Kick-off memo: battery-electric crop-spraying multirotor drone

Our customers are spraying contractors. They own a few aircraft each, fly them all day in season and pay for their own repairs. They treat small, steep or wet plots that a tractor can't enter. We plan to build 1,500 aircraft a year.

What it has to do:

- Carry 10 kg of spray liquid, and fly a 9-minute sortie from full tank to empty on one battery.
- Run on 44.4 V lithium packs, because that is what the contractors' field chargers serve.
- Have full thrust of at least 1.6 times the loaded weight, for gusts and slopes.
- Deliver at least 2.5 litres a minute, and cover a pass at least 3.5 m wide from 2 m above the crop.
- Take off from and land on a flat trailer bed, 2 m by 2 m.
- Stow by hand, without tools, within 1.65 m by 1.2 m by 0.6 m high, so that it rides in a pickup.
- Weigh no more than 18 kg with its battery and an empty tank. Two people lift it.
- Survive a hard landing with a full tank, at three times its loaded weight.

It works in sun, dust, light rain and its own drifting chemical. The liquid must not attack whatever carries it, and the tank must come off for cleaning.

Crashes and knocks are part of the trade. A contractor should be able to change a damaged arm, motor or nozzle in the field within 30 minutes, with hand tools and no soldering.

The processes, suppliers and layout are open. Please come back with a design, and with an honest list of what still has to be tested.

**Design reasoning**

**What has to be lifted**

The mass comes first. I budget 13.6 kg with the battery, so 23.6 kg with a full tank. Sheet and tube frames tend to grow, so I size the rotors for 252 N, or 25.7 kg. The full-thrust target of 1.6 then asks for 403 N.

Six rotors could survive the loss of one. But two of the six arms would stand straight out at the waist and fold across their neighbours, and there would be two more motors to repair. I take four, though a dead motor brings the aircraft down. The buyer must still say whether that will do. Either way the flight controller holds it to the plot and the way to the trailer, to 10 m above the ground and to 6 m/s. A fall from 10 m lasts 1.4 s and carries it 9 m at that speed. Three rotors may still push it sideways, so people keep 30 m away while the motors run.

The trailer bed would allow 700 mm propellers, which need less power. At equal thrust per blade, though, a moulded blade of that size bends 1.4 times as hard at its root as one of 496 mm. I take 496 mm and wide, coarse blades. Each rotor should lift 63 N at 5,650 rpm for 1.8 N m, and 114 N at 7,600 rpm for 3.2 N m. A direct-drive motor rated at 2.2 N m and 3.5 N m peak covers both without gears. Wound for 200 rpm/V, it needs 3.5 / 0.048 = 73 A at its peak, where its controller limits it. Four take 292 A, within the battery's 320 A and the plug's 300 A.

The motors stand on a rectangle of 1,172 by 728 mm, which leaves 232 mm between the front and rear discs. The wide spacing leaves room for the tank and legs between the rotors.

**Arms that fold beside the body**

An arm that folds down needs about 510 mm from pivot to pod edge, and its axis is only 407 mm above the ground. So the arms fold level. They are swept 20 degrees and turn 70 degrees, until they lie fore and aft.

Full thrust puts 114 N × 0.33 m = 38 N m on the arm tube where it leaves its sleeve. A 25 × 22 × 1 mm box in 7075 has a section modulus of about 620 mm³, so it sees 61 MPa. It is bonded into the sleeve through two nylon bushes. The locking pin goes through the inner bush, so there is no hole where the tube bends most.

The sleeve turns on an 8 mm stainless pin and closes against a shoulder on the arm root. A draw latch pulls with 300 N, 37 mm from the pivot. That gives 11 N m, well over the motor's 3.5 N m reaction. Disc springs squeeze nylon washers at the pivot, take up play and hold the folded arm by friction.

Roots and pods are needed 6,000 times a year and have ribs, bosses and odd angles, so they are die-cast in A380 and milled only where other pieces seat or the leads pass. The root has two cross webs that close it to a box.

**A frame with a hole for the battery**

The roots sit between a 2 mm deck and 2 mm top plates, 46 mm apart. One arm's 61 N m becomes 1.3 kN in each plate. Four M4 screws of class 10.9 at 3.3 N m clamp with about 4.1 kN each. At a friction of 0.15 they hold 2.5 kN, so friction carries it. The root's seats must therefore stay free of powder coat.

The battery has to lift out from above, so the bay between the top plates stays open. Side frames, cross braces and two widened beams in the deck make up part of the lost stiffness. The plates are laser-cut 6061. The handle bearers are too, and they also cool the speed controllers, which have no room in the pods.

**Liquid, booms and skids**

The tank is a hollow shape with a raised floor, so it is rotationally moulded in HDPE. Two vaults leave a narrow sump in the middle, which limits slosh and lets the strainer draw the last liquid. It holds 10 litres with 1.5 litres of air above. It hangs on two pins with R-clips and slides out forward.

A cross boom in front of the tank would block that path. I run two booms fore and aft instead, 942 mm apart, each on two struts. They also need no fold, since they measure 1,497 mm over their caps. Eight nozzles lean outward by 39 degrees. Two metres below the boom their axes are 2 × (0.47 + 2 × tan 39°) = 4.2 m apart. At 0.4 L/min each they deliver 3.2 L/min, and the pump gives 5. The liquid runs in a polyurethane hose and acetal blocks inside each boom, so the aluminium stays dry inside.

Each pair of legs is one bent tube of 14 × 1.5 mm. A hard landing puts 190 N on a foot, 90 mm outside its bolt: 17 N m, or 102 MPa in 6061.

The covers, nozzle bodies, tees and brackets are injection moulded, which suits lots of 1,500 to 12,000 and asks for draft and even walls. The covers are ASA for the sun. The belly is one thermoformed sheet.

**Wiring, assembly and repair**

Three phase leads run from each motor through tube, sleeve and root to bullet plugs. The plugs pass every hole on the way, so an arm comes off without soldering. A slack coil in the sleeve lets it fold. I buy the stators, magnet rings, controllers, battery, pump, latches, sensors and hoses.

The deck gets its roots, braces, controllers and board first, then the top plates. Belly, keel rails and hangers follow from below, then the handles and the gear. Motors and arms are built aside and pinned on, then the tank slides in. Covers and propellers come last.

**Against the brief**

- Payload: the tank holds 10 litres, and the lift is to be tested with the thrust.
- Sortie: to be tested. A mean of 3,600 W for 0.15 h takes 540 Wh of the battery's 710 Wh.
- 44.4 V packs: met, with 12 cells of 3.7 V.
- Thrust: 4 × 114 / 252 = 1.8, to be tested on a stand.
- Flow: 3.2 L/min by nozzle rating, to be tested.
- Pass width: to be tested. All nozzles lean outward, so the middle depends on their cones and the rotor wash. To reach the centre line a cone must be 2 × (39° + 13°) = 104° wide; with narrower tips, some nozzles must lean inward.
- Trailer bed: met, 1,668 by 1,497 mm with the blades turning, on 2,000 by 2,000.
- Stowed size: met, about 1,497 by 1,020 by 539 mm within 1,650 by 1,200 by 600, with the blades folded back over the arms. Latches and blades move by hand.
- Mass: 13.6 kg is the budget, and a tally of the pieces suggests 15.6 kg. Both meet 18 kg, but the first aircraft must be weighed. The higher figure means 25.6 kg at take-off, above the 25 kg line in many aviation rules, so the buyer must be asked which permits the contractors hold. Two people lift 7.8 kg each.
- Hard landing: missed nose first, where three times the weight puts 378 N on a skid's end, 283 mm from its tee, and bends it. The legs must move out to the skids' ends, where such a load puts 2 × 102 = 204 MPa on a leg, under 6061's 276; one corner alone would see 408 MPa, so the tube must grow too; rails, brackets, hangers and handles have to be worked out to suit. Flat on the skids it is to be tested: the leg tubes have margin, but the moulded brackets and tees need a drop test.
- Weather and chemical: to be tested. Controllers and pump are sealed, while the flight controller relies on the covers, and needs a sealed case if drift gets past them. Hoses, blocks and seals must be soaked in the contractors' liquids, and changed if attacked.
- Tank removal: met on flat ground, with two pins, two hoses and two plugs. The tank is lowered 12 mm to slide out, which leaves 5 mm under its drain plug.
- Field repair: no soldering is needed. The 30 minutes are to be tested.
- Flying all day in season: not shown. Blades, hinges and bearings need an endurance run.

Some weak spots stay open. The open battery bay lets full yaw move each motor up or down by an estimated 14 mm, so the yaw loop must be tuned for it, or the bay braced. A boom takes 50 N at its middle, but the same push at its tip puts about 178 N on one strut and bends it, so the struts must be stouter. The aircraft must be lifted by its handles. The filler cap has 83 mm of room under the belly and only 53 mm under the rear leg tube, so filling needs a hose from the side, which the buyer has yet to agree to. The drain plug clears the ground by 17 mm, and must be sunk into the tank's floor. Two more have their remedy in the design. Without a fuse, only the pack's protection board would stand between a short circuit and a fire, so the pack has a slow 250 A fuse at its terminals. The peak of 292 A is 1.17 times its rating, which such a fuse carries for far longer than the few seconds needed. And with the lid shut, the pilot can stop the motors only by radio. So when the radio link fails, the flight controller is set to land the aircraft and stop the motors by itself, and the speed controllers stop them if the flight controller falls silent. Both stops have to be tried with the blades off before the first flight. The bond in the arm bushes has to be proved on the first arm.

The model that follows doesn't have these changes to legs, struts and drain plug yet, and I won't release it without them.

design.py (build123d, millimetres) builds the pieces and their assembly, and ends with product, the parts list, where each made piece names the folder of its shop programs. Its other words: bodies: what moves as one, the first standing still; joins: how the copies of a body hold; joints: a tree, each at 0 in the pose drawn; stops: copies that meet at the end of a range; cables: drawn only; order: each copy with the way it comes from, and how far; show: about six seconds of the product at work; yearly: how many are made in a year; spec: the ratings, loads, sizes and flows of such a product; drives: what moves each axis; tools: tool points with their payload; balances: it walks, flies, swims or balances. Part 1 of 4:

FILE: design.py
"""Crop-spraying quadcopter: four folding arms, a slung tank and two fore-and-aft spray booms. The nose points to -y."""
import math

from build123d import *


# ---- Layout. Along an arm: u outward from the body's side, v across it, away from the waist
MOTOR_X, MOTOR_Y, ARM_Z, ARM_L, SWEEP = 586, 364, 407, 506, 20
ROOT_X = MOTOR_X - ARM_L * math.cos(math.radians(SWEEP))
ROOT_Y = MOTOR_Y - ARM_L * math.sin(math.radians(SWEEP))
CORNERS = [(-1, -1), (1, -1), (1, 1), (-1, 1)]  # front right, front left, rear left, rear right
FOLD, PROP_ANGLE = 70, -30
CLEAR = {3: 3.4, 4: 4.5, 5: 5.5}
PITCH = {3: 0.5, 4: 0.7, 5: 0.8, 6: 1, 8: 1.25, 16: 1.5, 60: 3}
CLINCH_HOLE, M4_WASHER_T = {3: 4.2, 4: 5.4}, 0.8
CRUSH_D, CRUSH_BORE, CRUSH_HOLE = 6, 4.2, 6.2  # crush tubes carry the bolts' clamp force through box sections and plastics

DECK_Z, DECK_T, ROOT_H = 382, 2, 46
DECK_TOP = DECK_Z + DECK_T
TOP_Z = DECK_TOP + ROOT_H
TOP_X, TOP_Y0, TOP_Y1 = 96, 122, 252
FRAME_X, FRAME_T, BEARER_T, FRAME_Y, FRAME_Z = 97, 1.5, 2, 159, 492
FRAME_SCREW_Y, BEARER_SCREW_Y, WING_SCREW_W = 150, 225, 16
BRACE_X, BRACE_Y, BRACE_T, BRACE_BAR, BRACE_R = 47, 190, 8, 3, 3.3
# Under each brace the deck is a beam that widens towards the roots: it takes the shear between them when yaw twists the frame.
OPENING_X, OPENING_R, OPENING_ENDS, BEAM_WAIST, BEAM_HAUNCH = 54, 10, (120, 342), 8, (-32, 22)  # waist and haunch from the brace
POST_D, POST_THREAD, POST_DRILL = 8, 12.5, 15.5
RAIL_X, RAIL_W, RAIL_H, RAIL_T, RAIL_L, RAIL_POSTS = 64, 20, 14, 1, 504, (148, 243)
COVER_POSTS = [(i * x, y) for x, y in ((RAIL_X, RAIL_POSTS[1]), (78, 134)) for i in (-1, 1)]
DECK_POSTS = [(i * RAIL_X, j * y) for i, j in CORNERS for y in RAIL_POSTS]
HANDLE_D, HANDLE_Y, HANDLE_Z, HANDLE_SLOPE, HANDLE_LEG, HANDLE_R = 8, 300, 403, 42, 113, 18
HANDLE_T, HANDLE_FLAT, HANDLE_HOLES, GRIP_D, GRIP_L = 1.5, 24, (6, 17), 19, 150
HANDLE_VENT_D, HANDLE_VENT = 2, 40  # lets the anodising bath out
HANDLE_X = FRAME_X + BEARER_T + HANDLE_T

# ---- Belly. Rows: z, half width, half width in the dish, y of the dish's two ends, y of the tail, y of the front creases, y of the bow
BELLY_Z, BELLY_T, DISH_BLEND = 332, 1, 55
WAIST_X, RIM_Z = FRAME_X - 0.3, DECK_Z - 0.1
BELLY_ROWS = [(BELLY_Z, 76, 60, -100, 80, 264, -254, -284), (336, 84, 66, -102, 82, 276, -265, -295), (344, 92, 74, -106, 87, 292, -277, -308),
              (356, 98, 84, -112, 95, 315, -289, -320), (369, 102, 92, -116, 104, 337, -297, -326), (RIM_Z, 104, WAIST_X, -118, 112, 356, -301, -328)]
PROW_ROWS = [(364, 85, -337), (RIM_Z, 87, -357)]  # the step over the bow: z, half width, y of its front
RAIL_Z = BELLY_Z - 0.1 - RAIL_H  # a formed sheet may come out this much thicker
POST_L = DECK_Z - RAIL_Z - RAIL_H
GROMMET_AT, GROMMET_HOLE, BELLY_DRAINS = (0, -108), 14, [(0, -RAIL_POSTS[1]), (0, RAIL_POSTS[1])]

# ---- Covers
BODY_X, SKIN, CORNER_R, DRAFT, FIT_DRAFT = 108, 1.6, 0.8, 2.5, 0.6
NOSE_Y, CREASE_Z, ROOF_Z, ROOF_INSET, SEAM_Z, BOWL_Z, BOWL_Y = -316, 471, 491, 20, 435, 404, -255
CANOPY_END, HATCH_Y, BOSS_X, BOSS_Y, BOSS_Z = -45, -106, 118, (-243, -139), 444
BOWL_SCREWS = [(x, y) for x in (-66, 66) for y in (-272, -324)]
TAIL_Y0, TAIL_Y1, TAIL_Z, TAIL_HEM, TAIL_NOTCH, TAIL_HATCH = 95, 340, 490, 371, (116, 424, 448), (40, 120)
LIP_Y, LIP_Z = (282, 326), (376, 386)
CANOPY_HEM, ROOF_SEAT, ROOF_BORE, WAVE_T, MAST_D, MAGNET_D, MAGNET_H = DECK_TOP + 1, 2.5, 11, 0.5, 30, 10, 3
LID_X, LID_Y1, TONGUE_X, LID_FOOT = 102, 138, 46, 460
LID_ROWS = [(-180, 494, 496.5), (-60, 497, 508), (42, 497, 509), (66, 478, 504), (LID_Y1 + 10, 475, 497)]  # y, z at the edge, z of the crown
KNOB_Y, KNOB_D, KNOB_H, KNOB_R, KNOB_Z, KNOB_STEM = -8, 40, 8, 6, 539, 16
HINGE_Y, HINGE_R, HINGE_X, HINGE_LUG, HINGE_PIN = -178, 5, 28, 3.8, 3
HINGE_Z = ROOF_Z + HINGE_R + 1
KNOB_REACH = (KNOB_Y - KNOB_D / 2 + KNOB_R - HINGE_Y, KNOB_Z - KNOB_R - HINGE_Z)  # the open lid lies with its knob on the canopy
LID_OPEN = round(180 - math.degrees(math.atan2(*KNOB_REACH[::-1]) + math.asin((KNOB_R + ROOF_Z - HINGE_Z) / math.hypot(*KNOB_REACH))), 1)
HINGE_LUGS, HINGE_L = (-HINGE_X, 0, HINGE_X), 60
MAGNET_AT = [(x, 129) for x in (-22, 22)]

# ---- Arm fold
SLEEVE_W, SLEEVE_H, SLEEVE_T, SLEEVE_END, FORK_U = 42, 35, 2, 176, 130
PIVOT_U, PIVOT_V, PIVOT_D, KNUCKLE_R = 30, 11, 8, 10
SHOULDER_U = PIVOT_U - KNUCKLE_R
ROOT_END, ROOT_WALL, ROOT_FRONT, ROOT_BOSS, ROOT_R, ROOT_DRAFT, ROOT_STOCK = -46, 2.8, 4.5, 9, 4.5, 1, 0.8  # at the die's parting line
ROOT_SPAR, ROOT_WEB = 4, 2.5  # the wall that carries the tongue, and the cross webs between the bosses
WING_T, WING_WEB, WING_PAD, CABLE_BUSH_L = 5.5, 3.4, 12, 8
ROOT_SCREWS = [(u, s * (SLEEVE_W - ROOT_BOSS) / 2) for u, s in ((ROOT_END, -1), (-22, -1), (ROOT_END, 1), (-15, 1))]
ROOT_THREAD, ROOT_DRILL, ROOT_WAY_D, ROOT_WAY_V, ROOT_PORT_D, ROOT_PORT_U = 10, 13, 15, -8, 18, -28
TONGUE_H, TONGUE_SLOT, TONGUE_SLOT_V, WASHER_D, WASHER_T = 30.2, (8, 2.4), 8.5, 16, 1.6
WASHER_SEAT = SLEEVE_H / 2 - SLEEVE_T - WASHER_T
# Two disc springs squeeze the sleeve onto its nylon washers with 2000 N: 6 N m of friction, or 13 N at the pod
DISC_T, DISC_CONE, FOLD_THREAD, FOLD_DRILL, FOLD_PLATE_T = 0.9, 0.1, 9, 13, 1.2
DISC_STACK = 2 * DISC_T + DISC_CONE
KEEPER_U, KEEPER_V, KEEPER_H, KEEPER_HOOK = (8, 14), -32, 20, 25
LATCH_U, LATCH_V, LATCH_WIRE, LATCH_STROKE, LATCH_OPEN = 64, -28, 2.5, 4, 45
LATCH_BAR_V = -SLEEVE_W / 2 - ROOT_R
LATCH_SCREW_U, LATCH_SCREW_W, NUT_PLATE_T = 76, 4.5, 4
LATCH_SCREWS = [(LATCH_SCREW_U, w) for w in (-LATCH_SCREW_W, LATCH_SCREW_W)]
TUBE_W, TUBE_H, TUBE_T, TUBE_U, TUBE_L = 25, 22, 1, 105, 366
TUBE_PIN_U, ARM_BUSH_U, ARM_BUSH_L, BOND_GAP = 113, (113, 168), 16, 0.1  # the tube has no hole at the outer bush, where it bends most
ARM_PIN_L, ARM_PIN_HOLE, ARM_PIN_THREAD, ARM_PIN_DRILL = SLEEVE_H - 2 * SLEEVE_T - 0.1, POST_D + 0.2, 10.5, 13

# ---- Motor pod and motor; z from the arm's axis
POD_D, POD_Z0, POD_Z1, POD_FOOT_D, POD_FOOT_Z, POD_EDGE = 67, -20, 19, 61, -23, 1
POD_BORE, POD_ROOM, BULKHEAD, POD_DRAFT = 64, 58, (-18, -14), 0.8
SPIGOT_END, SPIGOT_WEB, POD_SCREWS, POD_WAY, POD_WAY_Z, LINER_L = -68, 5, (-43, -60), (17, 8.4), -5.7, 8
POD_SEAT, SPIGOT_W = TUBE_U + TUBE_L - ARM_L, TUBE_W - 2 * TUBE_T - 0.25
POD_WAY_START = POD_SEAT - 4.5
SPIGOT_Z = (TUBE_T - TUBE_H / 2 + 0.25, TUBE_H / 2 - TUBE_T)  # its screws draw it against the tube's upper wall
POD_PARTING, POD_COVER_T, POD_COVER_SCREWS = SPIGOT_Z[1], 1, [(0, -26), (0, 26)]
AIR_R, AIR_D = 24, 7
BASE_D, BASE_Z0, BASE_Z1, BASE_TOP, BASE_PCD, LIP_D = 38, -15, -10, 28.5, 30, 13.5
BASE_SCREWS = [(BASE_PCD / 2 * math.cos(math.radians(a)), BASE_PCD / 2 * math.sin(math.radians(a))) for a in range(45, 360, 90)]
SHAFT_D, BEARING_D, BEARING_W, INNER_RING_D, BEARING_Z = 8, 16, 5, 10.6, (BASE_Z0, 22)  # 688 bearings
STATOR_D, STATOR_BORE, STATOR_Z, COIL_OVER, SLOTS, POLES, AIR_GAP = 48, 20, (-1, 29), 3, 12, 14, 0.3
TOOTH_W, MAGNET_GAP = 4.2, 3.2
BELL_D, BELL_Z0, RING_TOP, BELL_TOP, BOSS_TOP, BOSS_D, RING_BORE, BELL_EDGE = 55, -2, 33, 36, 38, 28, 51.2, 1.5
BELL_BORE, VENTS, VENT_D, VENT_R = SHAFT_D - 0.03, 8, 8, 19.5
SHAFT_HEAD_D, SHAFT_HEAD_H, SHAFT_THREAD, SHAFT_DRILL, RETAINER_T = 12, 2, 8.5, 12, 1.5
SHAFT_END = BASE_Z0 + 0.3  # short of the lower bearing's face, so that the retainer clamps both inner rings

# ---- Propeller. Blade rows: distance from the pivot, leading edge, trailing edge, thickness, pitch angle
BLADE_PIVOT, HUB_END_R, HUB_T, HUB_PLATE_T, SHIM_T, BLADE_T, BLADE_R, BUSH_D = 24, 10, 7.5, 3, 0.5, 6, 16, 12
HUB_SCREWS, HUB_BLOCK, BUSH_BORE, GATE_LAND = [(0, -10), (0, 10)], 7.5, 4.2, 0.3
BUSH_NECK_D, BUSH_SEAT, SPRING_GAP, SHIM_D, HUB_WASHER_T = 8, 1.5, 0.9, 18, 1
HUB_GAP = SPRING_GAP + BLADE_T + 2 * SHIM_T
BLADE_Z = SPRING_GAP + SHIM_T + BLADE_T / 2  # above the hub's seat
# Each rotor lifts about 63 N at 5650 rpm for 1.8 N m, which is hover with the rated load, and 114 N at 7600 rpm for 3.2 N m.
BLADE_ROWS = [(20, 13, -13, 5.8, 0), (32, 15, -19, 5.2, 13), (52, 18, -28, 4.2, 22), (80, 20, -31, 3.6, 20.5), (120, 18, -29, 3, 16.5),
              (164, 14, -24, 2.4, 13.5), (202, 9, -18, 1.8, 11.5), (224, 1, -14, 1.4, 10.5)]
FULL_THRUST = 114

GEAR_X, GEAR_Z, GEAR_BOLT_Y, SOCKET_D, SOCKET_L = 92, 330, 101, 20, 26
GEAR_WEB, GEAR_WALL, GEAR_TOP, GEAR_BOLT_DROP = 3, 2.5, BELLY_Z - 0.6, 1
GUSSET_X, GUSSET_Y, GUSSET_T, GUSSET_DROP = 110, 7.5, 2.2, 2  # the toe, the outer face from the strut's axis, and the depth under the foot
GEAR_BOLT_Z, LONG_CRUSH = RAIL_Z + RAIL_H / 2 - GEAR_BOLT_DROP, GEAR_WEB + RAIL_W - RAIL_T
LEG_D, LEG_T, LEG_Y, LEG_LEAN, LEG_R, LEG_FOOT, KNEE_Z, LEG_EDGE = 14, 1.5, 81, 45, 35, 21, 252, 0.7
CROSS_Z, LEG_SEAT, LEG_BOLT_X = 309, (60, 88), 80  # each pair of legs is one tube that crosses under the keel rails
SKID_X, SKID_Z, SKID_D, SKID_T, SKID_L, SKID_CAP_D, SKID_CAP_L = 170, 10.5, 16, 0.8, 766, 21, 28
CROSS_X = SKID_X - (CROSS_Z - KNEE_Z) * math.tan(math.radians(LEG_LEAN))
BOOM_X, BOOM_Z, BOOM_D, BOOM_T, BOOM_L, BOOM_CAP_D, BOOM_CAP_L, CAP_END = 471, 128, 20, 0.6, 1492, 24, 32, 2.5
STRUT_D, STRUT_T, STRUT_Y, STRUT_START = 14, 0.8, 122, 17
STRUT_SLOPE = math.degrees(math.atan2(GEAR_Z - BOOM_Z, BOOM_X - GEAR_X))
STRUT_L = math.hypot(GEAR_Z - BOOM_Z, BOOM_X - GEAR_X) - STRUT_START
TUBE_SCREW_AT, JIG_PIN_D, SOCKET_GRIP, GLUE_FIT, SPIGOT_BORE = 14, 3, 19, 0.2, 7
SKID_TEE_L, STRUT_TEE_L = 38, 46
NOZZLE_Y, NOZZLE_LEAN, COLLAR_D, COLLAR_L = (-660, -220, 220, 660), 39, 26, 26
BLOCK_D, BLOCK_L, BARB_D, BARB_L, LINE_D, LINE_BORE = 18.6, 14, 4.4, 9, 6, 4  # the spray line inside each boom
STEM_D, STEM_START, STEM_THREAD, STEM_BORE, STEM_SEAT, STEM_NECK = 6, 3.5, 8, 2.5, 13.5, 7.5
HEAD_D, HEAD_AT, TIP_D, TIP_L = 13, (33, 51), 8, 9
TIP_THREAD, TIP_DRILL, PASSAGE_WAIST, STEM_BLANK = 11, 13.5, 18, 6.5
INLET_Y, INLET_D, INLET_L, INLET_LEAN, FITTING_D = -45, 34, 36, 20, 13
HOSE_D, HOSE_BORE, SUCTION_D, SUCTION_BORE, BRANCH = 8, 5.5, 12, 9, 40
HOSE_RUN = [(78, 263), (140, 295), (232, 308), (305, 296), (372, 266), (421, 223)]

# ---- Tank and its hangers
TANK_TOP, TANK_FOOT, TANK_Z0, TANK_Z1 = (135, 294), (124, 286), 26, 214
TANK_CORNER, TANK_EDGE, TANK_WALL, PANEL_X, PANEL_Y, PANEL_Z = 45, 11, 2, 46, 279, 105
DRAIN_AT, DRAIN_HOLE, DRAIN_THREAD, DRAIN_FLANGE = (-20, 0), 22, 16, 5
WELL_X, WELL_Y, WELL_Z, GUTTER_Y = 46, (-156, 54), 174, -122  # the well is open to one side, and drains there
# The floor is raised at both ends, and falls to a sump under the pump. The tank is full at 10 litres, with 1.5 litres of air above
VAULT_X, VAULT_Y, SUMP_Y, VAULT_R = (107, 106), (258, 257), (22, 46), 30  # at the foot and at the top
VAULT_ROOF = [(0, 151), (-WELL_Y[0], 163), (270, 192)]
STRAP_X, STRAP_W, STRAP_T, STRAP_NUTS, TAB_Z, TIE_W, TIE_T = 66, 27, 2.5, (150, 254), 140, 14, 1
RIVET_NUT_D, RIVET_NUT_FLANGE = 7, 1
TIE_Z = TANK_Z1 + RIVET_NUT_FLANGE
SADDLE_Z = TIE_Z + TIE_T
TANK_NUTS = [(i * STRAP_X, j * y) for i, j in CORNERS for y in STRAP_NUTS]
PIN_Y, PIN_Z, PIN_D, PIN_HOLE, LUG_X, LUG_R, FOOT_T = 207, 282, 10, 10.2, (58, 70), 23, 4
EAR_X, EAR_HOLE, SPACER_D, SHOULDER_Z, CROWN_Z, BRACKET_WALL = (22, 34), 13, 16, 243, 266, 2
PIN_HEAD_D, PIN_HEAD_W, PIN_HEAD_H, PIN_TAIL, CLIP_WIRE = 22, 16, 3, 6, 2
FILLER_Y, NECK_D, NECK_BORE, NECK_HOLE, NECK_H, CAP_D, CAP_H, CAP_TOP, GASKET_T = 109, 60, 50, 54, 30, 65, 26, 2.4, 2
GASKET_GAP, GASKET_SEAT, VENT_HOLE, SHORT_CRUSH = 0.8 * GASKET_T, 0.6, 4, FOOT_T + RAIL_H - RAIL_T
CAP_CROWN = GASKET_GAP + GASKET_SEAT + CAP_TOP
PUMP_Z, PUMP_HEAD_Y, PUMP_MOTOR_Y, PUMP_END_Y = 199, -70, -116, -148
PUMP_NUTS = [(x, -96) for x in (-32, 32)]
SUCTION_X, SUCTION_Z, METER_Y, ELBOW_Y, ELBOW_HOLE = 19, 189, (-30, 18), 36, 18
STRAINER_Z, PICKUP_Z, PICKUP_R = 30, (152, 68), 40
PLUG_D, PLUG_H, PLUG_PIN, METER_SOCKET = 10, 14, (6, 5), (26, 18)

# ---- Electrics
BATTERY_X, BATTERY_Y, BATTERY_H, PAD_T, BELT_Y, BELT_W, BELT_T = 75, (-98, 82), 84, 2, (-60, 24), 20, 1.2
STOP_X, STOP_W, STOP_H, STOP_T, STOP_PLAY, TERMINAL_Y, TERMINAL_H = 64, 12, 14, 3, 0.5, (42, 58), 22
BATTERY_Z = DECK_TOP + PAD_T
BOARD_W, BOARD_L, BOARD_T, BOARD_Y, BOARD_Z = 150, 60, 2.4, 304, 390
BOARD_HOLES = [(x, y) for x in (-69, 69) for y in (-24, 24)]
MOTOR_SOCKET_X, SMALL_SOCKET_X, BATTERY_PADS = (-11.5, 11.5, 34.5, -34.5), (55, -55), [(-11, 16), (11, 16)]
WIRE_HOLE, SOCKET_PINS = 6.5, {"XT90": (10.9, 24.6, 3.8), "XT30": (5, 14.05, 1.9)}  # Amass XT90PW-M and XT30PW-F: pitch, distance from the mouth, hole
SOCKET_SIZE, PLUG_L = {"XT90": (20.8, 27, 10.3), "XT30": (10, 15, 5.2)}, 14
ESC_SIZE, ESC_Y, ESC_SCREWS, ESC_PORT, PHASE_PITCH, POWER_PITCH, BULLET_D = (19, 67, 39), 232, (12, 47), 15, 6, 28, 5.5
AVIONICS_Z = TOP_Z + DECK_T
CONTROLLER_AT, POWER_MODULE_AT, RECEIVER_AT = (0, -206), (48, -150), (-48, -150)
GNSS_Y, GNSS_Z = -298, 464
ISOLATOR_Y, ISOLATOR_SIZE, ISOLATOR_WELL, ISOLATOR_GRIP, POLE_X, POLE_D = 107, (46, 22, 36), 16, 30, 11, 8
RADAR_Y, RADAR_Z, RADAR_TILT = -388, 415, 25  # it looks down and forward, past the handle
CLIP_Y = (-24, 52)
ISOLATOR_SCREWS = [(x, ISOLATOR_Y) for x in (-28, 28)]
STOP_FACES = (BATTERY_Y[0] - STOP_PLAY, BATTERY_Y[1] + STOP_PLAY)
STOP_SCREW_Y = (STOP_W + STOP_T) / 2
STOP_SCREWS = [(x, y + j * STOP_SCREW_Y) for y, j in zip(STOP_FACES, (-1, 1)) for x in (-STOP_X, STOP_X)]

ADD, CUT, KEEP = Mode.ADD, Mode.SUBTRACT, Mode.INTERSECT
STANDING = (Align.CENTER, Align.CENTER, Align.MIN)


# ---- Features
def polar(r, angle):
    return r * math.cos(math.radians(angle)), r * math.sin(math.radians(angle))


def disc(d, z0, z1, at=((0, 0),), mode=ADD):
    with Locations(*[(x, y, z0) for x, y in at]):
        Cylinder(d / 2, z1 - z0, align=STANDING, mode=mode)


def block(x, y, z, mode=ADD):
    with Locations((min(x), min(y), min(z))):
        Box(abs(x[1] - x[0]), abs(y[1] - y[0]), abs(z[1] - z[0]), align=Align.MIN, mode=mode)


def rod(d, at, along, length, mode=ADD):
    with Locations(Plane(at, z_dir=along)):
        Cylinder(d / 2, length, align=STANDING, mode=mode)


def tapped(d, at, along, thread, drilled):
    """A blind tapped hole: the thread, and the core hole that runs on under it."""
    rod(d, at, along, thread, CUT)
    rod(d - PITCH[d], at, along, drilled, CUT)


def taper(height, angle=DRAFT):
    return height * math.tan(math.radians(angle))


def cone(d, z0, z1, at, mode=ADD):
    """A drafted boss or bore: d at z0, and wider towards z1."""
    with Locations(*[Plane((x, y, z0), z_dir=(0, 0, z1 - z0)) for x, y in at]):
        Cone(d / 2, d / 2 + taper(abs(z1 - z0)), abs(z1 - z0), align=STANDING, mode=mode)


def outline(points, plane=Plane.XY, r=0):
    with BuildSketch(plane) as sketch:
        with BuildLine():
            Polyline(*points, close=True)
        make_face()
        if r:
            fillet(sketch.vertices(), r)
    return sketch.sketch


def rounded(x, y, z, r):
    return outline([(x[0], y[0]), (x[1], y[0]), (x[1], y[1]), (x[0], y[1])], Plane.XY.offset(z), r)


def pad(x, y, z, r, mode=ADD):
    extrude(rounded(x, y, z[0], r), z[1] - z[0], dir=(0, 0, 1), mode=mode)


def drafted(x, y, z, r, mode=ADD, angle=DRAFT):
    """A pad that has these sizes at z[0], and narrows towards z[1]."""
    d = taper(abs(z[1] - z[0]), angle)
    loft([rounded(x, y, z[0], r), rounded((x[0] + d, x[1] - d), (y[0] + d, y[1] - d), z[1], r)], ruled=True, mode=mode)


def fin(points, x, z, radii=(), mode=ADD, angle=1):
    """A side view (y, z) that reaches from x[0] to x[1] at z[0], and thins towards z[1]. Radii: (corner, radius)."""
    d, ys = taper(abs(z[1] - z[0]), angle), [y for y, _ in points]
    with BuildPart() as body:
        with BuildSketch(Plane.YZ.offset(x[0])) as side:
            Polygon(*points, align=None)
            for n, r in radii:
                fillet(side.vertices().sort_by_distance(points[n])[0], r)
        extrude(amount=x[1] - x[0], dir=(1, 0, 0))
        wedge = outline([(x[0], z[0]), (x[1], z[0]), (x[1] - d, z[1]), (x[0] + d, z[1])], Plane.XZ.offset(1 - min(ys)))
        extrude(wedge, max(ys) - min(ys) + 2, dir=(0, 1, 0), mode=KEEP)
    add(body.part, mode=mode)


def across(points, x, r=0, mode=ADD):
    """A side view (y, z), extruded from x[0] to x[1]."""
    extrude(outline(points, Plane.YZ.offset(min(x)), r), abs(x[1] - x[0]), dir=(1, 0, 0), mode=mode)


def turned(points):
    """A profile of (diameter, z) revolved about z."""
    revolve(outline([(d / 2, z) for d, z in points], Plane.XZ), Axis.Z)


def socket_bore(d, length, place=Pos(), lead=0.5, r=0, mode=CUT):
    """A moulded bore along z: d at z = 0, and drafted towards its mouth, which has a lead-in; r rounds its floor."""
    mouth = d / 2 + taper(length, FIT_DRAFT)
    with BuildPart() as core:
        revolve(outline([(0, 0), (d / 2, 0), (mouth, length - lead), (mouth + lead, length), (0, length)], Plane.XZ), Axis.Z)
        if r:
            fillet(rims(core, (d, 0)), r)
    add(place * core.part, mode=mode)


def waisted_bore(d, length, place=Pos(), mode=CUT):
    """Two cores meet in its middle."""
    for turn in (0, 180):
        socket_bore(d, length / 2, place * Rot(turn, 0, 0), mode=mode)


def barrel(d, length):
    """About z, and drafted from its middle towards both ends."""
    end = d - 2 * taper(length / 2, FIT_DRAFT)
    turned([(0, -length / 2), (end - 1, -length / 2), (end, 0.5 - length / 2), (d, 0), (end, length / 2 - 0.5), (end - 1, length / 2), (0, length / 2)])


def rims(builder, *circles):
    """The round edges about z with these (diameter, z)."""
    return [e for e in builder.edges().filter_by(GeomType.CIRCLE) for d, z in circles
            if abs(2 * e.radius - d) < 0.001 and (e.arc_center - Vector(0, 0, z)).length < 0.001]


def blend_corners(builder, where=lambda at: True, r=CORNER_R):
    """Rounds the sharp inside corners of a moulding."""
    normals, solid = {}, builder.solids()[0]
    for face in solid.faces():
        for edge in face.edges():
            normals.setdefault(edge, []).append(face.normal_at(edge @ 0.5))
    sharp = [(edge, n[0] - n[1]) for edge, n in normals.items() if len(n) == 2 and n[0].get_angle(n[1]) > 20 and where(edge @ 0.5)]
    fillet([edge for edge, into in sharp if solid.is_inside(edge @ 0.5 + into.normalized() * 0.05)], r)


def both(a):
    return -a, a


def both_sides(points):
    return points + [(-x, y) for x, y in reversed(points)]


# ---- Places
def arm(k):
    i, j = CORNERS[k]
    return Pos(i * ROOT_X, j * ROOT_Y, ARM_Z) * Rot(0, 0, 90 - i * 90 + i * j * SWEEP)


def hand(k):
    """+1 for the arms that fold, and the rotors that turn, anticlockwise seen from above."""
    return CORNERS[k][0] * CORNERS[k][1]


def handed(k):
    """Root, sleeve and latch are the same on all arms, and are turned over on two of them."""
    return arm(k) * Rot(90 - 90 * hand(k), 0, 0)


def motor(k):
    return arm(k) * Pos(ARM_L, 0, 0)


def rotor(k):
    return Pos(motor(k).position) * Rot(0, 0, PROP_ANGLE)


def pivot(k, n):
    return rotor(k) * Rot(0, 0, 180 * n) * Pos(BLADE_PIVOT, 0, BOSS_TOP + HUB_T)


def facing(at, way):
    return Plane(at, z_dir=way).location


def point(place, x=0, y=0, z=0):
    return tuple((place * Pos(x, y, z)).position)


def way(place, x=0, y=0, z=0):
    return tuple(Vector(point(place, x, y, z)) - place.position)


def half_turn(sign):
    return Rot(0, 0, 90 - 90 * sign)


PLATE_SCREWS = [point(handed(k), u, v)[:2] for k in range(4) for u, v in ROOT_SCREWS] + [(i * BRACE_X, j * BRACE_Y) for i, j in CORNERS]
TOP_SCREWS = [(x, y) for x, y in PLATE_SCREWS if y > 0]
HANDLE = Pos(0, HANDLE_Y, HANDLE_Z) * Rot(-HANDLE_SLOPE, 0, 0)
STRUT_SOCKET = Pos(GEAR_X, 0, GEAR_Z) * Rot(0, 90 + STRUT_SLOPE, 0)  # z runs down the tube, x to its underside
RADAR = Pos(0, RADAR_Y, RADAR_Z) * Rot(-RADAR_TILT, 0, 0)


# ======== Centre frame
def belly_outline(row, inset=0, lift=0):
    """A water line: round at the tail, dished at the waist, and creased where the sides meet the bow."""
    z, side, waist, front, rear, tail, crease, bow = row
    side, waist, tail, crease, bow, ease = side - inset, waist - inset, tail - 1.5 * inset + 0.5 * max(lift, 0), crease + inset, bow + inset, DISH_BLEND / 2
    with BuildSketch(Plane.XY.offset(z + lift)) as plan:
        with BuildLine():
            for i in (-1, 1):
                s, w = i * side, i * waist
                Line((s, crease), (s, front - DISH_BLEND))
                Bezier((s, front - DISH_BLEND), (s, front - ease), (w, front - ease), (w, front))
                Line((w, front), (w, rear))
                Bezier((w, rear), (w, rear + ease), (s, rear + ease), (s, rear + DISH_BLEND))
                Line((s, rear + DISH_BLEND), (s, 0.3 * tail + 160))
                Bezier((s, 0.3 * tail + 160), (s, 0.6 * tail + 90), (0.88 * s + 0.8 * i * inset, tail), (0.7 * s, tail))
            Line((-0.7 * side, tail), (0.7 * side, tail))
            ThreePointArc((-side, crease), (0, bow), (side, crease))
        make_face()
        fillet(plan.vertices().group_by(Axis.Y)[0], 6 - inset)
    return plan.sketch


def prow_outline(row, inset=0, lift=0):
    z, side, front = row
    return rounded(both(side - inset), (front + 1.2 * inset - max(lift, 0), -270), z + lift, 5 - inset)


def make_deck():
    with BuildPart() as deck:
        for plan in (belly_outline(BELLY_ROWS[-1], lift=-RIM_Z), prow_outline(PROW_ROWS[-1], lift=-RIM_Z)):
            extrude(plan, DECK_T, dir=(0, 0, 1))
        for y in ((BATTERY_Y[0] + 4, -14), (-2, BATTERY_Y[1] - 4)):  # lightening windows, which end short of the battery stops' nuts
            pad(both(OPENING_X), y, (0, DECK_T), 14, CUT)
        for j in (-1, 1):
            for waist, haunch, end in zip(both(BEAM_WAIST), BEAM_HAUNCH, OPENING_ENDS):  # a window on each side of the beam
                corners = [(0, j * (BRACE_Y + waist)), *both_sides([(OPENING_X, j * (BRACE_Y + haunch)), (OPENING_X, j * end)])]
                extrude(outline(corners, r=OPENING_R), DECK_T, dir=(0, 0, 1), mode=CUT)
        for i, j in CORNERS:
            pad(sorted((i * 72, i * 90)), sorted((j * 214, j * 234)), (0, DECK_T), 6, CUT)
            pad(sorted((i * 74, i * 90)), sorted((j * 116, j * 138)), (0, DECK_T), 6, CUT)
            pad(sorted((i * 78, i * 94)), sorted((j * 242, j * 284)), (0, DECK_T), 6, CUT)
            pad(sorted((i * 82, i * 91)), sorted((j * 5, j * 70)), (0, DECK_T), 4, CUT)
        for i in (-1, 1):  # slots for the battery straps
            for y in BELT_Y:
                pad(sorted((i * (BATTERY_X - 0.5), i * (BATTERY_X + 3))), (y - BELT_W / 2 - 2, y + BELT_W / 2 + 2), (0, DECK_T), 1, CUT)
        disc(CLEAR[4], 0, DECK_T, PLATE_SCREWS + DECK_POSTS, CUT)
        disc(CLINCH_HOLE[4], 0, DECK_T, BOWL_SCREWS + STOP_SCREWS, CUT)
        disc(CLINCH_HOLE[3], 0, DECK_T, [(x, y + BOARD_Y) for x, y in BOARD_HOLES] + ISOLATOR_SCREWS, CUT)
    return deck.part


def make_top_plate():
    with BuildPart() as plate:
        half = [(TOP_X - 10, TOP_Y0), (TOP_X, TOP_Y0 + 14), (TOP_X, FRAME_Y + 1), (TOP_X + 4, FRAME_Y + 5), (TOP_X + 4, 206), (RAIL_X + 10, TOP_Y1)]
        extrude(outline(both_sides(half), r=4), DECK_T, dir=(0, 0, 1))
        pad(both(28), (150, BRACE_Y - 10), (0, DECK_T), 8, CUT)
        pad(both(22), (BRACE_Y + 10, 240), (0, DECK_T), 8, CUT)
        for i in (-1, 1):
            pad(sorted((i * 30, i * 56)), (BRACE_Y + 10, 240), (0, DECK_T), 8, CUT)
            pad(sorted((i * 62, i * 82)), (BRACE_Y + 14, 228), (0, DECK_T), 8, CUT)
        disc(CLEAR[4], 0, DECK_T, TOP_SCREWS + COVER_POSTS, CUT)
    return plate.part


def brace_outline():
    """Two posts and two diagonals, drawn flat: y is the height."""
    rise = ROOT_H / 2 - 3
    with BuildSketch() as plan:
        with Locations(*[(x, 0) for x in both(BRACE_X)]):
            Rectangle(BRACE_T, ROOT_H)
        for angle in both(math.degrees(math.atan2(rise, BRACE_X))):
            Rectangle(2 * math.hypot(BRACE_X, rise), BRACE_BAR, rotation=angle)
        inner = [v for v in plan.vertices() if abs(v.X) < BRACE_X - BRACE_T / 2 + 0.01 and abs(v.Y) < ROOT_H / 2 - 1]
        fillet(inner, BRACE_R)
    return plan.sketch


def make_cross_brace():
    """Stands between deck and top plate, and takes the shear between a left and a right arm."""
    with BuildPart() as brace:
        extrude(brace_outline(), BRACE_T / 2, both=True)
        for i, j in CORNERS:
            tapped(4, (i * BRACE_X, j * ROOT_H / 2, 0), (0, -j, 0), ROOT_THREAD, ROOT_DRILL)
    return brace.part


FRAME_HOLES = [(y, ARM_Z + w) for y in both(FRAME_SCREW_Y) for w in both(WING_SCREW_W)]
BEARER_HOLES = [(BEARER_SCREW_Y, ARM_Z + w) for w in both(WING_SCREW_W)] + [point(HANDLE, 0, s)[1:] for s in HANDLE_HOLES]


def make_side_frame():
    """Drawn flat: x is the aircraft's y, and y its height. At the waist it passes the deck, and a tab laps over the belly."""
    foot = [(-FRAME_Y, DECK_TOP), (-104, DECK_TOP), (-102, 369), (-48, 369), (-18, 392), (73, 392), (76, DECK_Z), (104, DECK_Z), (110, DECK_TOP), (FRAME_Y, DECK_TOP)]
    back = [(FRAME_Y, 432), (132, 465), (68, 465), (34, FRAME_Z), (-41, FRAME_Z), (-44, 465), (-132, 465), (-FRAME_Y, 432)]
    windows = [[(-2, 411), (80, 411), (91, 434), (16, 434)], [(-104, 398), (-56, 398), (-42, 416), (-104, 416)], [(-34, 468), (46, 468), (2, 486), (-34, 486)]]
    with BuildPart() as frame:
        extrude(outline(foot + back, r=3), FRAME_T, dir=(0, 0, 1))
        for window in windows:
            extrude(outline(window, r=2.5), FRAME_T, dir=(0, 0, 1), mode=CUT)
        disc(CLEAR[4], 0, FRAME_T, FRAME_HOLES, CUT)
    return frame.part


def make_handle_bearer():
    """Drawn flat like the side frame; its tip is cut square to the handle."""
    tip = [point(HANDLE, 0, HANDLE_FLAT - 1, z)[1:] for z in (-4.5, 9)]
    with BuildPart() as bearer:
        extrude(outline([(216, DECK_TOP), (tip[0][0], DECK_TOP), tip[1], (284, TOP_Z), (216, TOP_Z)], r=3), BEARER_T, dir=(0, 0, 1))
        disc(CLEAR[4], 0, BEARER_T, BEARER_HOLES, CUT)
        disc(CLEAR[3], 0, BEARER_T, [(ESC_Y + y, ARM_Z) for y in ESC_SCREWS], CUT)
    return bearer.part


def make_handle():
    thick, wide, blend = 2 * HANDLE_T, math.pi * (HANDLE_D - HANDLE_T) / 2 + HANDLE_T, HANDLE_FLAT + 1.2 * HANDLE_D
    with BuildPart() as handle:
        with BuildLine() as path:
            FilletPolyline((-HANDLE_X, blend), (-HANDLE_X, HANDLE_LEG), (HANDLE_X, HANDLE_LEG), (HANDLE_X, blend), radius=HANDLE_R)
        with BuildSketch(Plane((-HANDLE_X, blend, 0), z_dir=(0, 1, 0))):
            Circle(HANDLE_D / 2)
            Circle(HANDLE_D / 2 - HANDLE_T, mode=CUT)
        sweep(path=path.line)
        for x in both(HANDLE_X):  # ends pressed flat
            with BuildSketch(Plane((x, HANDLE_FLAT, 0), x_dir=(0, 0, 1), z_dir=(0, 1, 0))) as flat:
                Rectangle(wide, thick)
            with BuildSketch(Plane((x, blend, 0), x_dir=(0, 0, 1), z_dir=(0, 1, 0))):
                Circle(HANDLE_D / 2)
            loft()
            extrude(flat.sketch, -HANDLE_FLAT)
            with BuildSketch(Plane((x, HANDLE_FLAT + 1, 0), x_dir=(0, 0, 1), z_dir=(0, 1, 0))):
                Ellipse(wide / 2 - HANDLE_T - 0.2, 0.25)
            with BuildSketch(Plane((x, blend, 0), x_dir=(0, 0, 1), z_dir=(0, 1, 0))):
                Circle(HANDLE_D / 2 - HANDLE_T)
            loft(mode=CUT)
            for s in HANDLE_HOLES:
                rod(CLEAR[4], (x - thick, s, 0), (1, 0, 0), 2 * thick, CUT)
            rod(HANDLE_VENT_D, (x - HANDLE_D, HANDLE_VENT, 0), (1, 0, 0), 2 * HANDLE_D, CUT)
    return handle.part


def make_post(length=POST_L, thread=POST_THREAD, drilled=POST_DRILL):
    with BuildPart() as post:
        disc(POST_D, 0, length)
        chamfer(post.edges().filter_by(GeomType.CIRCLE), 0.3)
        for z, inward in ((0, 1), (length, -1)):
            tapped(4, (0, 0, z), (0, 0, inward), thread, drilled)
    return post.part


def box_tube(w, h, wall, plane, length):
    with BuildSketch(plane) as section:
        RectangleRounded(w, h, wall)
        Rectangle(w - 2 * wall, h - 2 * wall, mode=CUT)
    extrude(section.sketch, length)


def make_keel_rail():
    """The one at +x. Crush tubes enter through its lower and its outer wall."""
    posts = [(0, j * y) for j in (-1, 1) for y in RAIL_POSTS]
    with BuildPart() as rail:
        box_tube(RAIL_W, RAIL_H, RAIL_T, Plane.XZ.offset(-RAIL_L / 2), RAIL_L)
        disc(CLEAR[4], 0, RAIL_H, posts, CUT)
        disc(CRUSH_HOLE, -RAIL_H, 0, posts, CUT)
        for y in both(GEAR_BOLT_Y):
            rod(CLEAR[4], (0, y, -GEAR_BOLT_DROP), (-1, 0, 0), RAIL_W, CUT)
            rod(CRUSH_HOLE, (0, y, -GEAR_BOLT_DROP), (1, 0, 0), RAIL_W, CUT)
    return rail.part


def make_long_crush_tube():
    return ring(CRUSH_D, CRUSH_BORE, LONG_CRUSH)


def make_short_crush_tube():
    return ring(CRUSH_D, CRUSH_BORE, SHORT_CRUSH)


# ======== Covers, in the aircraft's coordinates
def belly_body(inset):
    """The outside of the belly, or with inset its inside."""
    slopes = (90, 55, 42, 30, 15, 0)  # of each row's wall, from upright
    with BuildPart() as body:
        loft([belly_outline(row, max(polar(inset, a)[0], inset / 3), polar(inset, a)[1]) for row, a in zip(BELLY_ROWS, slopes)])
        with BuildPart():
            loft([prow_outline(row, inset, lift) for row, lift in zip(PROW_ROWS, (1.25 * inset, 0))])
            fillet(edges().group_by(Axis.Z)[0], 3 - inset)
    return body.part


def make_belly():
    with BuildPart() as belly:
        add(belly_body(0))
        add(belly_body(BELLY_T), mode=CUT)
        disc(POST_D + 0.5, BELLY_Z, BELLY_Z + 3, DECK_POSTS, CUT)
        disc(GROMMET_HOLE, BELLY_Z, BELLY_Z + 3, [GROMMET_AT], CUT)
        disc(CLEAR[4], BELLY_Z, BELLY_Z + 3, BELLY_DRAINS, CUT)  # drains
    return belly.part


def nose_outline(inset, z, end):
    r = BODY_X - inset
    with BuildSketch(Plane.XY.offset(z)) as plan:
        with BuildLine():
            Polyline((r, NOSE_Y), (r, end), (-r, end), (-r, NOSE_Y))
            ThreePointArc((-r, NOSE_Y), (0, NOSE_Y - r), (r, NOSE_Y))
        make_face()
    return plan.sketch


def roof_seats(j, roof):
    """The counterbores over the four posts of the cover at end j."""
    with BuildPart() as bores:
        cone(ROOF_BORE, AVIONICS_Z + POST_L + ROOF_SEAT, roof, [(x, j * y) for x, y in COVER_POSTS])
    return bores.part


def cover_fixings(j, roof):
    posts = [(x, j * y) for x, y in COVER_POSTS]
    cone(ROOF_BORE + 2 * SKIN, AVIONICS_Z + POST_L, roof - 1, posts)
    add(roof_seats(j, roof), mode=CUT)
    disc(CLEAR[4], AVIONICS_Z + POST_L, roof, posts, CUT)


def canopy_body(inset):
    """The outside of the canopy before its hem is cut, or with inset its inside."""
    rows = ((taper(CANOPY_HEM - SEAM_Z) + inset, CANOPY_HEM), (taper(CREASE_Z - SEAM_Z) + inset, CREASE_Z - 0.4 * inset), (ROOF_INSET + 0.4 * inset, ROOF_Z - inset))
    low, high = DECK_TOP - 20, BOSS_Z - inset
    with BuildPart() as body:
        loft([nose_outline(i, z, CANOPY_END + 20 + taper(ROOF_Z - z)) for i, z in rows], ruled=True)
        fillet([e for e in body.edges().filter_by(Plane.XY) if e.center().Z > SEAM_Z and e.center().Y < CANOPY_END], 4 - inset)
        fin([(BOSS_Y[0] + inset, low), (BOSS_Y[1] - inset, low), (BOSS_Y[1] - 4 - inset, high), (BOSS_Y[0] + 8 + inset, high)], both(BOSS_X + 2 - inset), (low, high),
            ((2, 14 - inset), (3, 14 - inset)), angle=DRAFT)
        if not inset:
            fillet([e for f in body.faces() if abs(f.center().X) > BOSS_X - 2 for e in f.edges() if e.center().Z > low + 1], 2)
        split(bisect_by=Plane.XY.offset(CANOPY_HEM))
    return body.part


def make_canopy(drilled=True):
    hem = [(-430, SEAM_Z), (BOWL_Y - 20, SEAM_Z), (BOWL_Y + 1, BOWL_Z), (BOSS_Y[0] - 4, BOWL_Z), (BOSS_Y[0] - 3, CANOPY_HEM), (BOSS_Y[1] + 3, CANOPY_HEM),
           (BOSS_Y[1] + 20, 438), (CANOPY_END - 16, 446), (CANOPY_END - 1, 462), (CANOPY_END, ROOF_Z + 1), (0, ROOF_Z + 1), (0, 300), (-430, 300)]
    top = HINGE_Z + HINGE_R
    with BuildPart() as canopy:
        add(canopy_body(0))
        add(canopy_body(SKIN), mode=CUT)
        across(hem, both(BOSS_X + 5), mode=CUT)
        across([(-224, 350), (-162, 350), (-165, TOP_Z + 3), (-221, TOP_Z + 3)], both(BOSS_X + 5), 3, CUT)  # the arm roots pass here
        pad(both(BODY_X - ROOF_INSET - 4), (HATCH_Y, 0), (CREASE_Z, ROOF_Z + 1), 10, CUT)  # battery hatch
        cover_fixings(-1, ROOF_Z)
        for x in HINGE_LUGS:  # hinge lugs of the lid
            fin([(HINGE_Y - 10, ROOF_Z), (HINGE_Y + HINGE_R, ROOF_Z), (HINGE_Y + HINGE_R - 0.5, top), (HINGE_Y - HINGE_R, top)], (x - HINGE_LUG / 2, x + HINGE_LUG / 2), (ROOF_Z, top), ((2, 3), (3, 3)))
        blend_corners(canopy, lambda at: abs(at.X) > HINGE_X + HINGE_LUG)
        if drilled:
            rod(HINGE_PIN, (-HINGE_L / 2, HINGE_Y, HINGE_Z), (1, 0, 0), HINGE_L, CUT)
    return canopy.part


def bowl_body(inset):
    """The outside of the nose bowl, with its chin and the neck that stands on the deck; or with inset its inside."""
    rim, floor = SEAM_Z - 0.4, BOWL_Z + inset
    with BuildPart() as body:
        loft([nose_outline(taper(SEAM_Z - z) + inset, z, BOWL_Y + 10 - taper(SEAM_Z - z)) for z in (floor, rim)], ruled=True)
        if not inset:
            fillet(body.edges().group_by(Axis.Z)[0], 1.5)
        drafted(both(61 - inset), (inset - 372, BOWL_Y - 20), (floor, floor - 5), 5 - inset)
        drafted(both(76 - inset), (inset - 336, BOWL_Y - 5 - inset), (floor, DECK_TOP + inset), 10 - inset)
    return body.part


def mast(inset):
    """The satellite receiver's mast."""
    with BuildPart() as body:
        cone(MAST_D - 2 * inset, GNSS_Z - inset, DECK_TOP, [(0, GNSS_Y)])
    return body.part


def radar_seat():
    """A rim round the radar's window, with a sloping top."""
    with BuildPart() as seat:
        drafted(both(24), (RADAR_Y - 15, RADAR_Y + 14.5), (BOWL_Z + 1, RADAR_Z + 10), 5, angle=1)
        split(bisect_by=Plane(RADAR), keep=Keep.BOTTOM)
    return seat.part


def make_nose_bowl():
    with BuildPart() as bowl:
        add(bowl_body(0))
        add(bowl_body(SKIN), mode=CUT)
        across([(BOWL_Y, BOWL_Z - 1), (BOWL_Y, BOWL_Z + 0.5), (BOWL_Y - 21, SEAM_Z), (0, SEAM_Z), (0, BOWL_Z - 1)], both(BODY_X + 1), mode=CUT)
        for i in (-1, 1):  # room for the handle bearers and the speed controllers
            block((i * (FRAME_X - ESC_SIZE[0] - 0.5), i * (HANDLE_X + 3)), (-318, BOWL_Y), (BOWL_Z, BOWL_Z + SKIN), CUT)
        add(mast(0))
        add(mast(SKIN), mode=CUT)
        add(radar_seat())
        blend_corners(bowl, lambda at: at.Y < BOWL_Y - 4)
        drafted(both(22.2), (RADAR_Y - 13.2, RADAR_Y + 12.7), (RADAR_Z + 10, BOWL_Z), 3, CUT, angle=1)  # radar window
        disc(CLEAR[4], DECK_TOP, DECK_TOP + SKIN, BOWL_SCREWS, CUT)
    return bowl.part


def tail_body(inset):
    """The outside of the tail cover before its hem is cut, or with inset its inside."""
    low = TAIL_HEM - 5
    flare = taper(SEAM_Z - low) - inset
    with BuildPart() as body:
        drafted(both(BODY_X + flare), (TAIL_Y0 - 45 - flare, TAIL_Y1 + flare), (low, TAIL_Z - inset), 18 - inset)
        fillet(body.edges().group_by(Axis.Z)[-1], 15 - inset)
    return body.part

def make_tail_cover():
    side = [(TAIL_Y0 + 10, TAIL_HEM), (143, TAIL_HEM), (154, 432), (174, 444), (298, 444), (302, LIP_Z[1]), (LIP_Y[0], LIP_Z[1]), (LIP_Y[0] + 4, LIP_Z[0]),
            (LIP_Y[1], LIP_Z[0]), (LIP_Y[1] + 7, DECK_TOP), (360, DECK_TOP), (360, 510), (TAIL_Y0 - 2, 510), (TAIL_Y0, TAIL_NOTCH[2]), TAIL_NOTCH[:2]]
    with BuildPart() as cover:
        add(tail_body(0))
        add(tail_body(SKIN), mode=CUT)
        across(side, both(BODY_X + 5), 3, KEEP)
        pad(both(TAIL_HATCH[0]), (0, TAIL_HATCH[1]), (CREASE_Z, TAIL_Z + 1), 6, CUT)  # for the battery plug
        cover_fixings(1, TAIL_Z)
        cone(MAGNET_D + 2 * SKIN, TAIL_Z - MAGNET_H - SKIN, TAIL_Z - 1, MAGNET_AT)
        blend_corners(cover, lambda at: at.Z > CREASE_Z)
        disc(MAGNET_D + 0.2, TAIL_Z - MAGNET_H, TAIL_Z, MAGNET_AT, CUT)
    return cover.part


def lid_outline(z, inset):
    half = [(HINGE_X + 10, HINGE_Y + HINGE_R + 2), (86, -140), (LID_X, -100), (LID_X, LID_Y1)]
    with BuildSketch(Plane.XY.offset(z)) as plan:
        Polygon(*both_sides(half), align=None)
        offset(amount=taper(FRAME_Z - z) - inset, kind=Kind.INTERSECTION)
        fillet(plan.vertices(), 12 - inset)
    return plan.sketch


def lid_body(inset):
    """The outside of the lid before its hem is cut, or with inset its inside."""
    arches, reach = [], LID_X + 6
    for y, edge, crown in LID_ROWS:
        low = crown - inset - (crown - edge) * (reach / LID_X) ** 2
        with BuildSketch(Plane.XZ.offset(-y + inset / 4)) as arch:
            with BuildLine():
                Polyline((-reach, low), (-reach, LID_FOOT), (reach, LID_FOOT), (reach, low))
                ThreePointArc((reach, low), (0, crown - inset), (-reach, low))
            make_face()
        arches.append(arch.sketch)
    with BuildPart() as body:
        loft(arches, ruled=True)
        fillet([e for e in body.edges().filter_by(GeomType.LINE, reverse=True) if abs(e.center().X) < 1 and LID_ROWS[1][0] - 5 < e.center().Y < LID_ROWS[-2][0] + 5], 12)
        loft([lid_outline(z, inset) for z in (LID_FOOT, KNOB_Z)], ruled=True, mode=KEEP)
        fillet([e for e in body.edges(Select.NEW) if e.bounding_box().min.Z > LID_FOOT + 1], 2.4 - inset)
    return body.part


def lid_stem(inset):
    with BuildPart() as stem:
        cone(KNOB_STEM - 2 * inset, KNOB_Z - SKIN - inset, FRAME_Z + 11, [(0, KNOB_Y)])
        fillet(stem.edges().group_by(Axis.Z)[-1], 1)
    return stem.part


LID_LUG_X, LID_LUG_Z = HINGE_X - HINGE_LUG - 0.4, (HINGE_Z - 4, HINGE_Z + 4)
LID_LUGS = [(x - HINGE_LUG / 2, x + HINGE_LUG / 2) for x in both(LID_LUG_X)]


def make_battery_lid(drilled=True):
    """A thin wing: its side wall runs out to a point at the front, and comes down in a leg at the rear."""
    seat, end, (low, high) = ROOF_Z + 1, TAIL_Y0 - 4, LID_LUG_Z
    hem = [(-200, seat), (-132, seat), (-100, 482), (-48, 482), (-40, 488), (8, 488), (48, 471), (end, 471), (end, seat - 1), (200, seat - 1), (200, 400), (-200, 400)]
    with BuildPart() as lid:
        add(lid_body(0))
        for x in LID_LUGS:  # hinge lugs
            fin([(HINGE_Y - 4, low), (HINGE_Y + 20, low), (HINGE_Y + 20, HINGE_Z), (HINGE_Y + 4, high), (HINGE_Y - 3.8, high)], x, LID_LUG_Z, ((3, 3), (4, 3)))
        add(lid_body(SKIN), mode=CUT)
        with BuildPart(mode=Mode.PRIVATE) as room:
            add(lid_stem(0))
            add(lid_body(SKIN / 2), mode=CUT)
        add(room.part)
        add(lid_stem(SKIN), mode=CUT)
        blend_corners(lid, lambda at: math.hypot(at.X, at.Y - KNOB_Y) < KNOB_STEM)
        across(hem, both(LID_X + 8), mode=CUT)
        for i in (-1, 1):  # a tongue covers the battery plug
            pad(sorted((i * TONGUE_X, i * 2 * LID_X)), (end, 2 * LID_Y1), (LID_FOOT, KNOB_Z), 8, CUT)
        cone(MAGNET_D + 2 * SKIN, TAIL_Z, HINGE_Z, MAGNET_AT)  # magnet catches
        disc(MAGNET_D + 0.2, TAIL_Z, TAIL_Z + MAGNET_H + 0.2, MAGNET_AT, CUT)
        disc(MAGNET_D - 2, TAIL_Z, HINGE_Z - SKIN, MAGNET_AT, CUT)
        if drilled:
            rod(HINGE_PIN + 0.3, (-HINGE_X, HINGE_Y, HINGE_Z), (1, 0, 0), 2 * HINGE_X, CUT)
    return lid.part


def knob_body(inset):
    """z = 0 is the knob's top."""
    with BuildPart() as body:
        cone(KNOB_D - 2 * inset, -inset, -KNOB_H, [(0, 0)])
        fillet(body.edges().group_by(Axis.Z)[-1], KNOB_R - inset)
    return body.part


def make_lid_knob():
    with BuildPart() as knob:
        add(knob_body(0))
        add(knob_body(SKIN), mode=CUT)
        cone(KNOB_STEM + 3, -KNOB_H, -SKIN, [(0, 0)])  # a socket, cemented on the lid's stem
        cone(KNOB_STEM + 0.1, -SKIN, -KNOB_H, [(0, 0)], CUT)
        blend_corners(knob)
        with Locations((0, 0, -SKIN)):  # room for the stub of the lid's sprue
            Cone(5.5, 3.5, 0.5, align=STANDING, mode=CUT)
    return knob.part


# ======== Folding arm
WING_HOLES = [(y - ROOT_Y, w) for y in (FRAME_SCREW_Y, BEARER_SCREW_Y) for w in both(WING_SCREW_W)]
WING = Rot(0, 0, -SWEEP) * Pos(FRAME_X - ROOT_X, 0, 0)  # the face that takes side frame and bearer


def hook(v):
    """A point of the keeper's undercut face, which draws the latch's loop into its throat."""
    du, dv = polar(ROOT_R, -KEEPER_HOOK)
    return KEEPER_U[0] - ROOT_R + du + (v - LATCH_BAR_V - dv) * math.tan(math.radians(KEEPER_HOOK)), v


def root_front(stock):
    """The shoulder that stops the spread arm, and the slope that stops the folded one."""
    side, bevel = SLEEVE_W / 2, KNUCKLE_R * math.tan(math.radians(90 - FOLD) / 2)
    return [(SHOULDER_U + stock, -side), (SHOULDER_U + stock, PIVOT_V + bevel), (SHOULDER_U + stock + taper(side - PIVOT_V - bevel, 90 - FOLD), side)]


def root_plan(level):
    """Plan of the arm root at the parting line: level 0 reaches the plates, 1 is the tongue, and 2 the keeper."""
    side, ends = SLEEVE_W / 2, [y for y, _ in WING_HOLES[::2]]
    with BuildSketch() as plan:
        if level == 0:
            Polygon((ROOT_END, -side), *root_front(ROOT_STOCK), (ROOT_END, side), align=None)
            with Locations(WING * Pos(WING_WEB / 2 - WING_T, sum(ends) / 2)):
                Rectangle(WING_WEB, ends[1] - ends[0])
            with Locations(*[WING * Pos((ROOT_STOCK - WING_T) / 2, y) for y in ends]):
                Rectangle(WING_T + ROOT_STOCK, WING_PAD)
            inner, back, bay = side - ROOT_WALL, SHOULDER_U - ROOT_FRONT, SHOULDER_U + ROOT_STOCK - 2.3  # the wall is thinner behind the tongue
            spar, step, web = side - ROOT_SPAR, ROOT_SCREWS[-1][0], ROOT_WEB / 2
            Polygon((2 * ROOT_END, -inner), (back, -inner), (back, 0), (bay, 3), (bay, spar), (step, spar), (step, inner), (2 * ROOT_END, inner), align=None, mode=CUT)
            for (u0, v0), (u1, v1) in zip(ROOT_SCREWS[:2], ROOT_SCREWS[2:]):  # two webs close a box, which takes the frame's twist in yaw
                Polygon((u0 - web, v0), (u0 + web, v0), (u1 + web, v1), (u1 - web, v1), align=None)
            with Locations(*ROOT_SCREWS):
                Circle(ROOT_BOSS / 2)
            fillet([v for v in plan.vertices() if v.X < SHOULDER_U and not any(abs(v.X - u) + abs(abs(v.Y) - side) < 0.01 for u, _ in ROOT_SCREWS)], 1)
        elif level == 1:
            with Locations((PIVOT_U, PIVOT_V)):
                Circle(KNUCKLE_R + ROOT_STOCK / 2)
                Rectangle(KNUCKLE_R, 2 * KNUCKLE_R + ROOT_STOCK, align=(Align.MAX, Align.CENTER))
            Rectangle(200, 2 * side, mode=KEEP)
            with Locations((SHOULDER_U + ROOT_STOCK, 0)):
                Rectangle(1.2, 2 * KNUCKLE_R, align=(Align.MAX, Align.CENTER))
            fillet(plan.vertices().sort_by_distance((SHOULDER_U + ROOT_STOCK, PIVOT_V - KNUCKLE_R))[0], ROOT_R)
        else:
            Polygon(hook(KEEPER_V), (KEEPER_U[1] - 4, KEEPER_V), (KEEPER_U[1], KEEPER_V + 5), (KEEPER_U[1], 1 - side), hook(1 - side), align=None)
            Polygon((0, -side), (SHOULDER_U, -side), (SHOULDER_U, 1.5 - side), (0, 1.5 - side), align=None)
            offset(amount=ROOT_R)  # the throat that takes the latch's loop
            offset(amount=-ROOT_R)
    return plan.sketch


def root_nose(tongue):
    """What the mill leaves of the casting's front, seen from above."""
    front = root_front(0)
    with BuildSketch() as plan:
        Polygon((2 * ROOT_END, -60), (SHOULDER_U, -60), front[1], front[2], (front[2][0] + taper(39, 90 - FOLD), 60), (2 * ROOT_END, 60), align=None)
        if tongue:
            with Locations((PIVOT_U, PIVOT_V)):
                Circle(KNUCKLE_R - 0.3)
                Rectangle(KNUCKLE_R + 2, 2 * KNUCKLE_R - 0.6, align=(Align.MAX, Align.CENTER))
            Polygon((0, PIVOT_V), (PIVOT_U, PIVOT_V), (PIVOT_U, 60), (0, 60), align=None)
        offset(amount=ROOT_R)  # the cutter's radius in every inside corner
        offset(amount=-ROOT_R)
    return plan.sketch


def root_casting():
    with BuildPart() as casting:
        for level, height in enumerate((ROOT_H + ROOT_STOCK, TONGUE_H + ROOT_STOCK, KEEPER_H)):
            extrude(root_plan(level), height / 2, both=True, taper=ROOT_DRAFT)
        with BuildSketch() as core:
            with Locations((PIVOT_U, PIVOT_V)):
                Circle(PIVOT_D / 2 - ROOT_STOCK)
            with Locations((SHOULDER_U + ROOT_STOCK + 1.5, TONGUE_SLOT_V)):  # a slot cores the inner side of the tongue's neck; the outer side carries the arm
                SlotOverall(*TONGUE_SLOT, rotation=90)
        extrude(core.sketch, ROOT_H / 2 + 1, both=True, taper=-ROOT_DRAFT, mode=CUT)
    return casting.part


def make_arm_root():
    with BuildPart() as milled:
        for tongue, height in ((False, ROOT_H), (True, TONGUE_H)):
            extrude(root_nose(tongue), height / 2, both=True)
        with Locations(*[WING * Pos(0, y) for y, _ in WING_HOLES[::2]]):
            Box(2, WING_PAD + 1, ROOT_H, align=(Align.MIN, Align.CENTER, Align.CENTER), mode=CUT)
    with BuildPart() as root:
        add(root_casting())
        add(milled.part, mode=KEEP)
        disc(PIVOT_D, -ROOT_H, ROOT_H, [(PIVOT_U, PIVOT_V)], CUT)
        for s in (-1, 1):
            rod(WASHER_D + 0.2, (PIVOT_U, PIVOT_V, s * WASHER_SEAT), (0, 0, s), 2, CUT)
            with Locations(Plane((PIVOT_U, PIVOT_V, s * WASHER_SEAT), z_dir=(0, 0, -s))):
                Cone(PIVOT_D / 2 + 0.4, PIVOT_D / 2, 0.4, align=STANDING, mode=CUT)
            for u, v in ROOT_SCREWS:
                tapped(4, (u, v, s * ROOT_H / 2), (0, 0, -s), ROOT_THREAD, ROOT_DRILL)
        rod(ROOT_WAY_D, (SHOULDER_U + 5, ROOT_WAY_V, 0), (-1, 0, 0), ROOT_FRONT + 10, CUT)
        rod(ROOT_PORT_D, (ROOT_PORT_U, SLEEVE_W / 2, 0), (0, -1, 0), SLEEVE_W / 2, CUT)
        rod(ROOT_PORT_D, (ROOT_END - ROOT_WEB / 2, 0, 0), (1, 0, 0), -ROOT_END, CUT)  # for the phase leads, and for the hook that threads them
        for y, w in WING_HOLES:
            rod(4, point(WING, 0, y, w), way(WING, -1), WING_T + 1, CUT)
    return root.part


SLEEVE_WINDOWS = [(1, SHOULDER_U - 10, PIVOT_U + KNUCKLE_R + 2), (-1, FORK_U, SLEEVE_END + 10)]  # side, from, to
WINDOW_R = 3.5
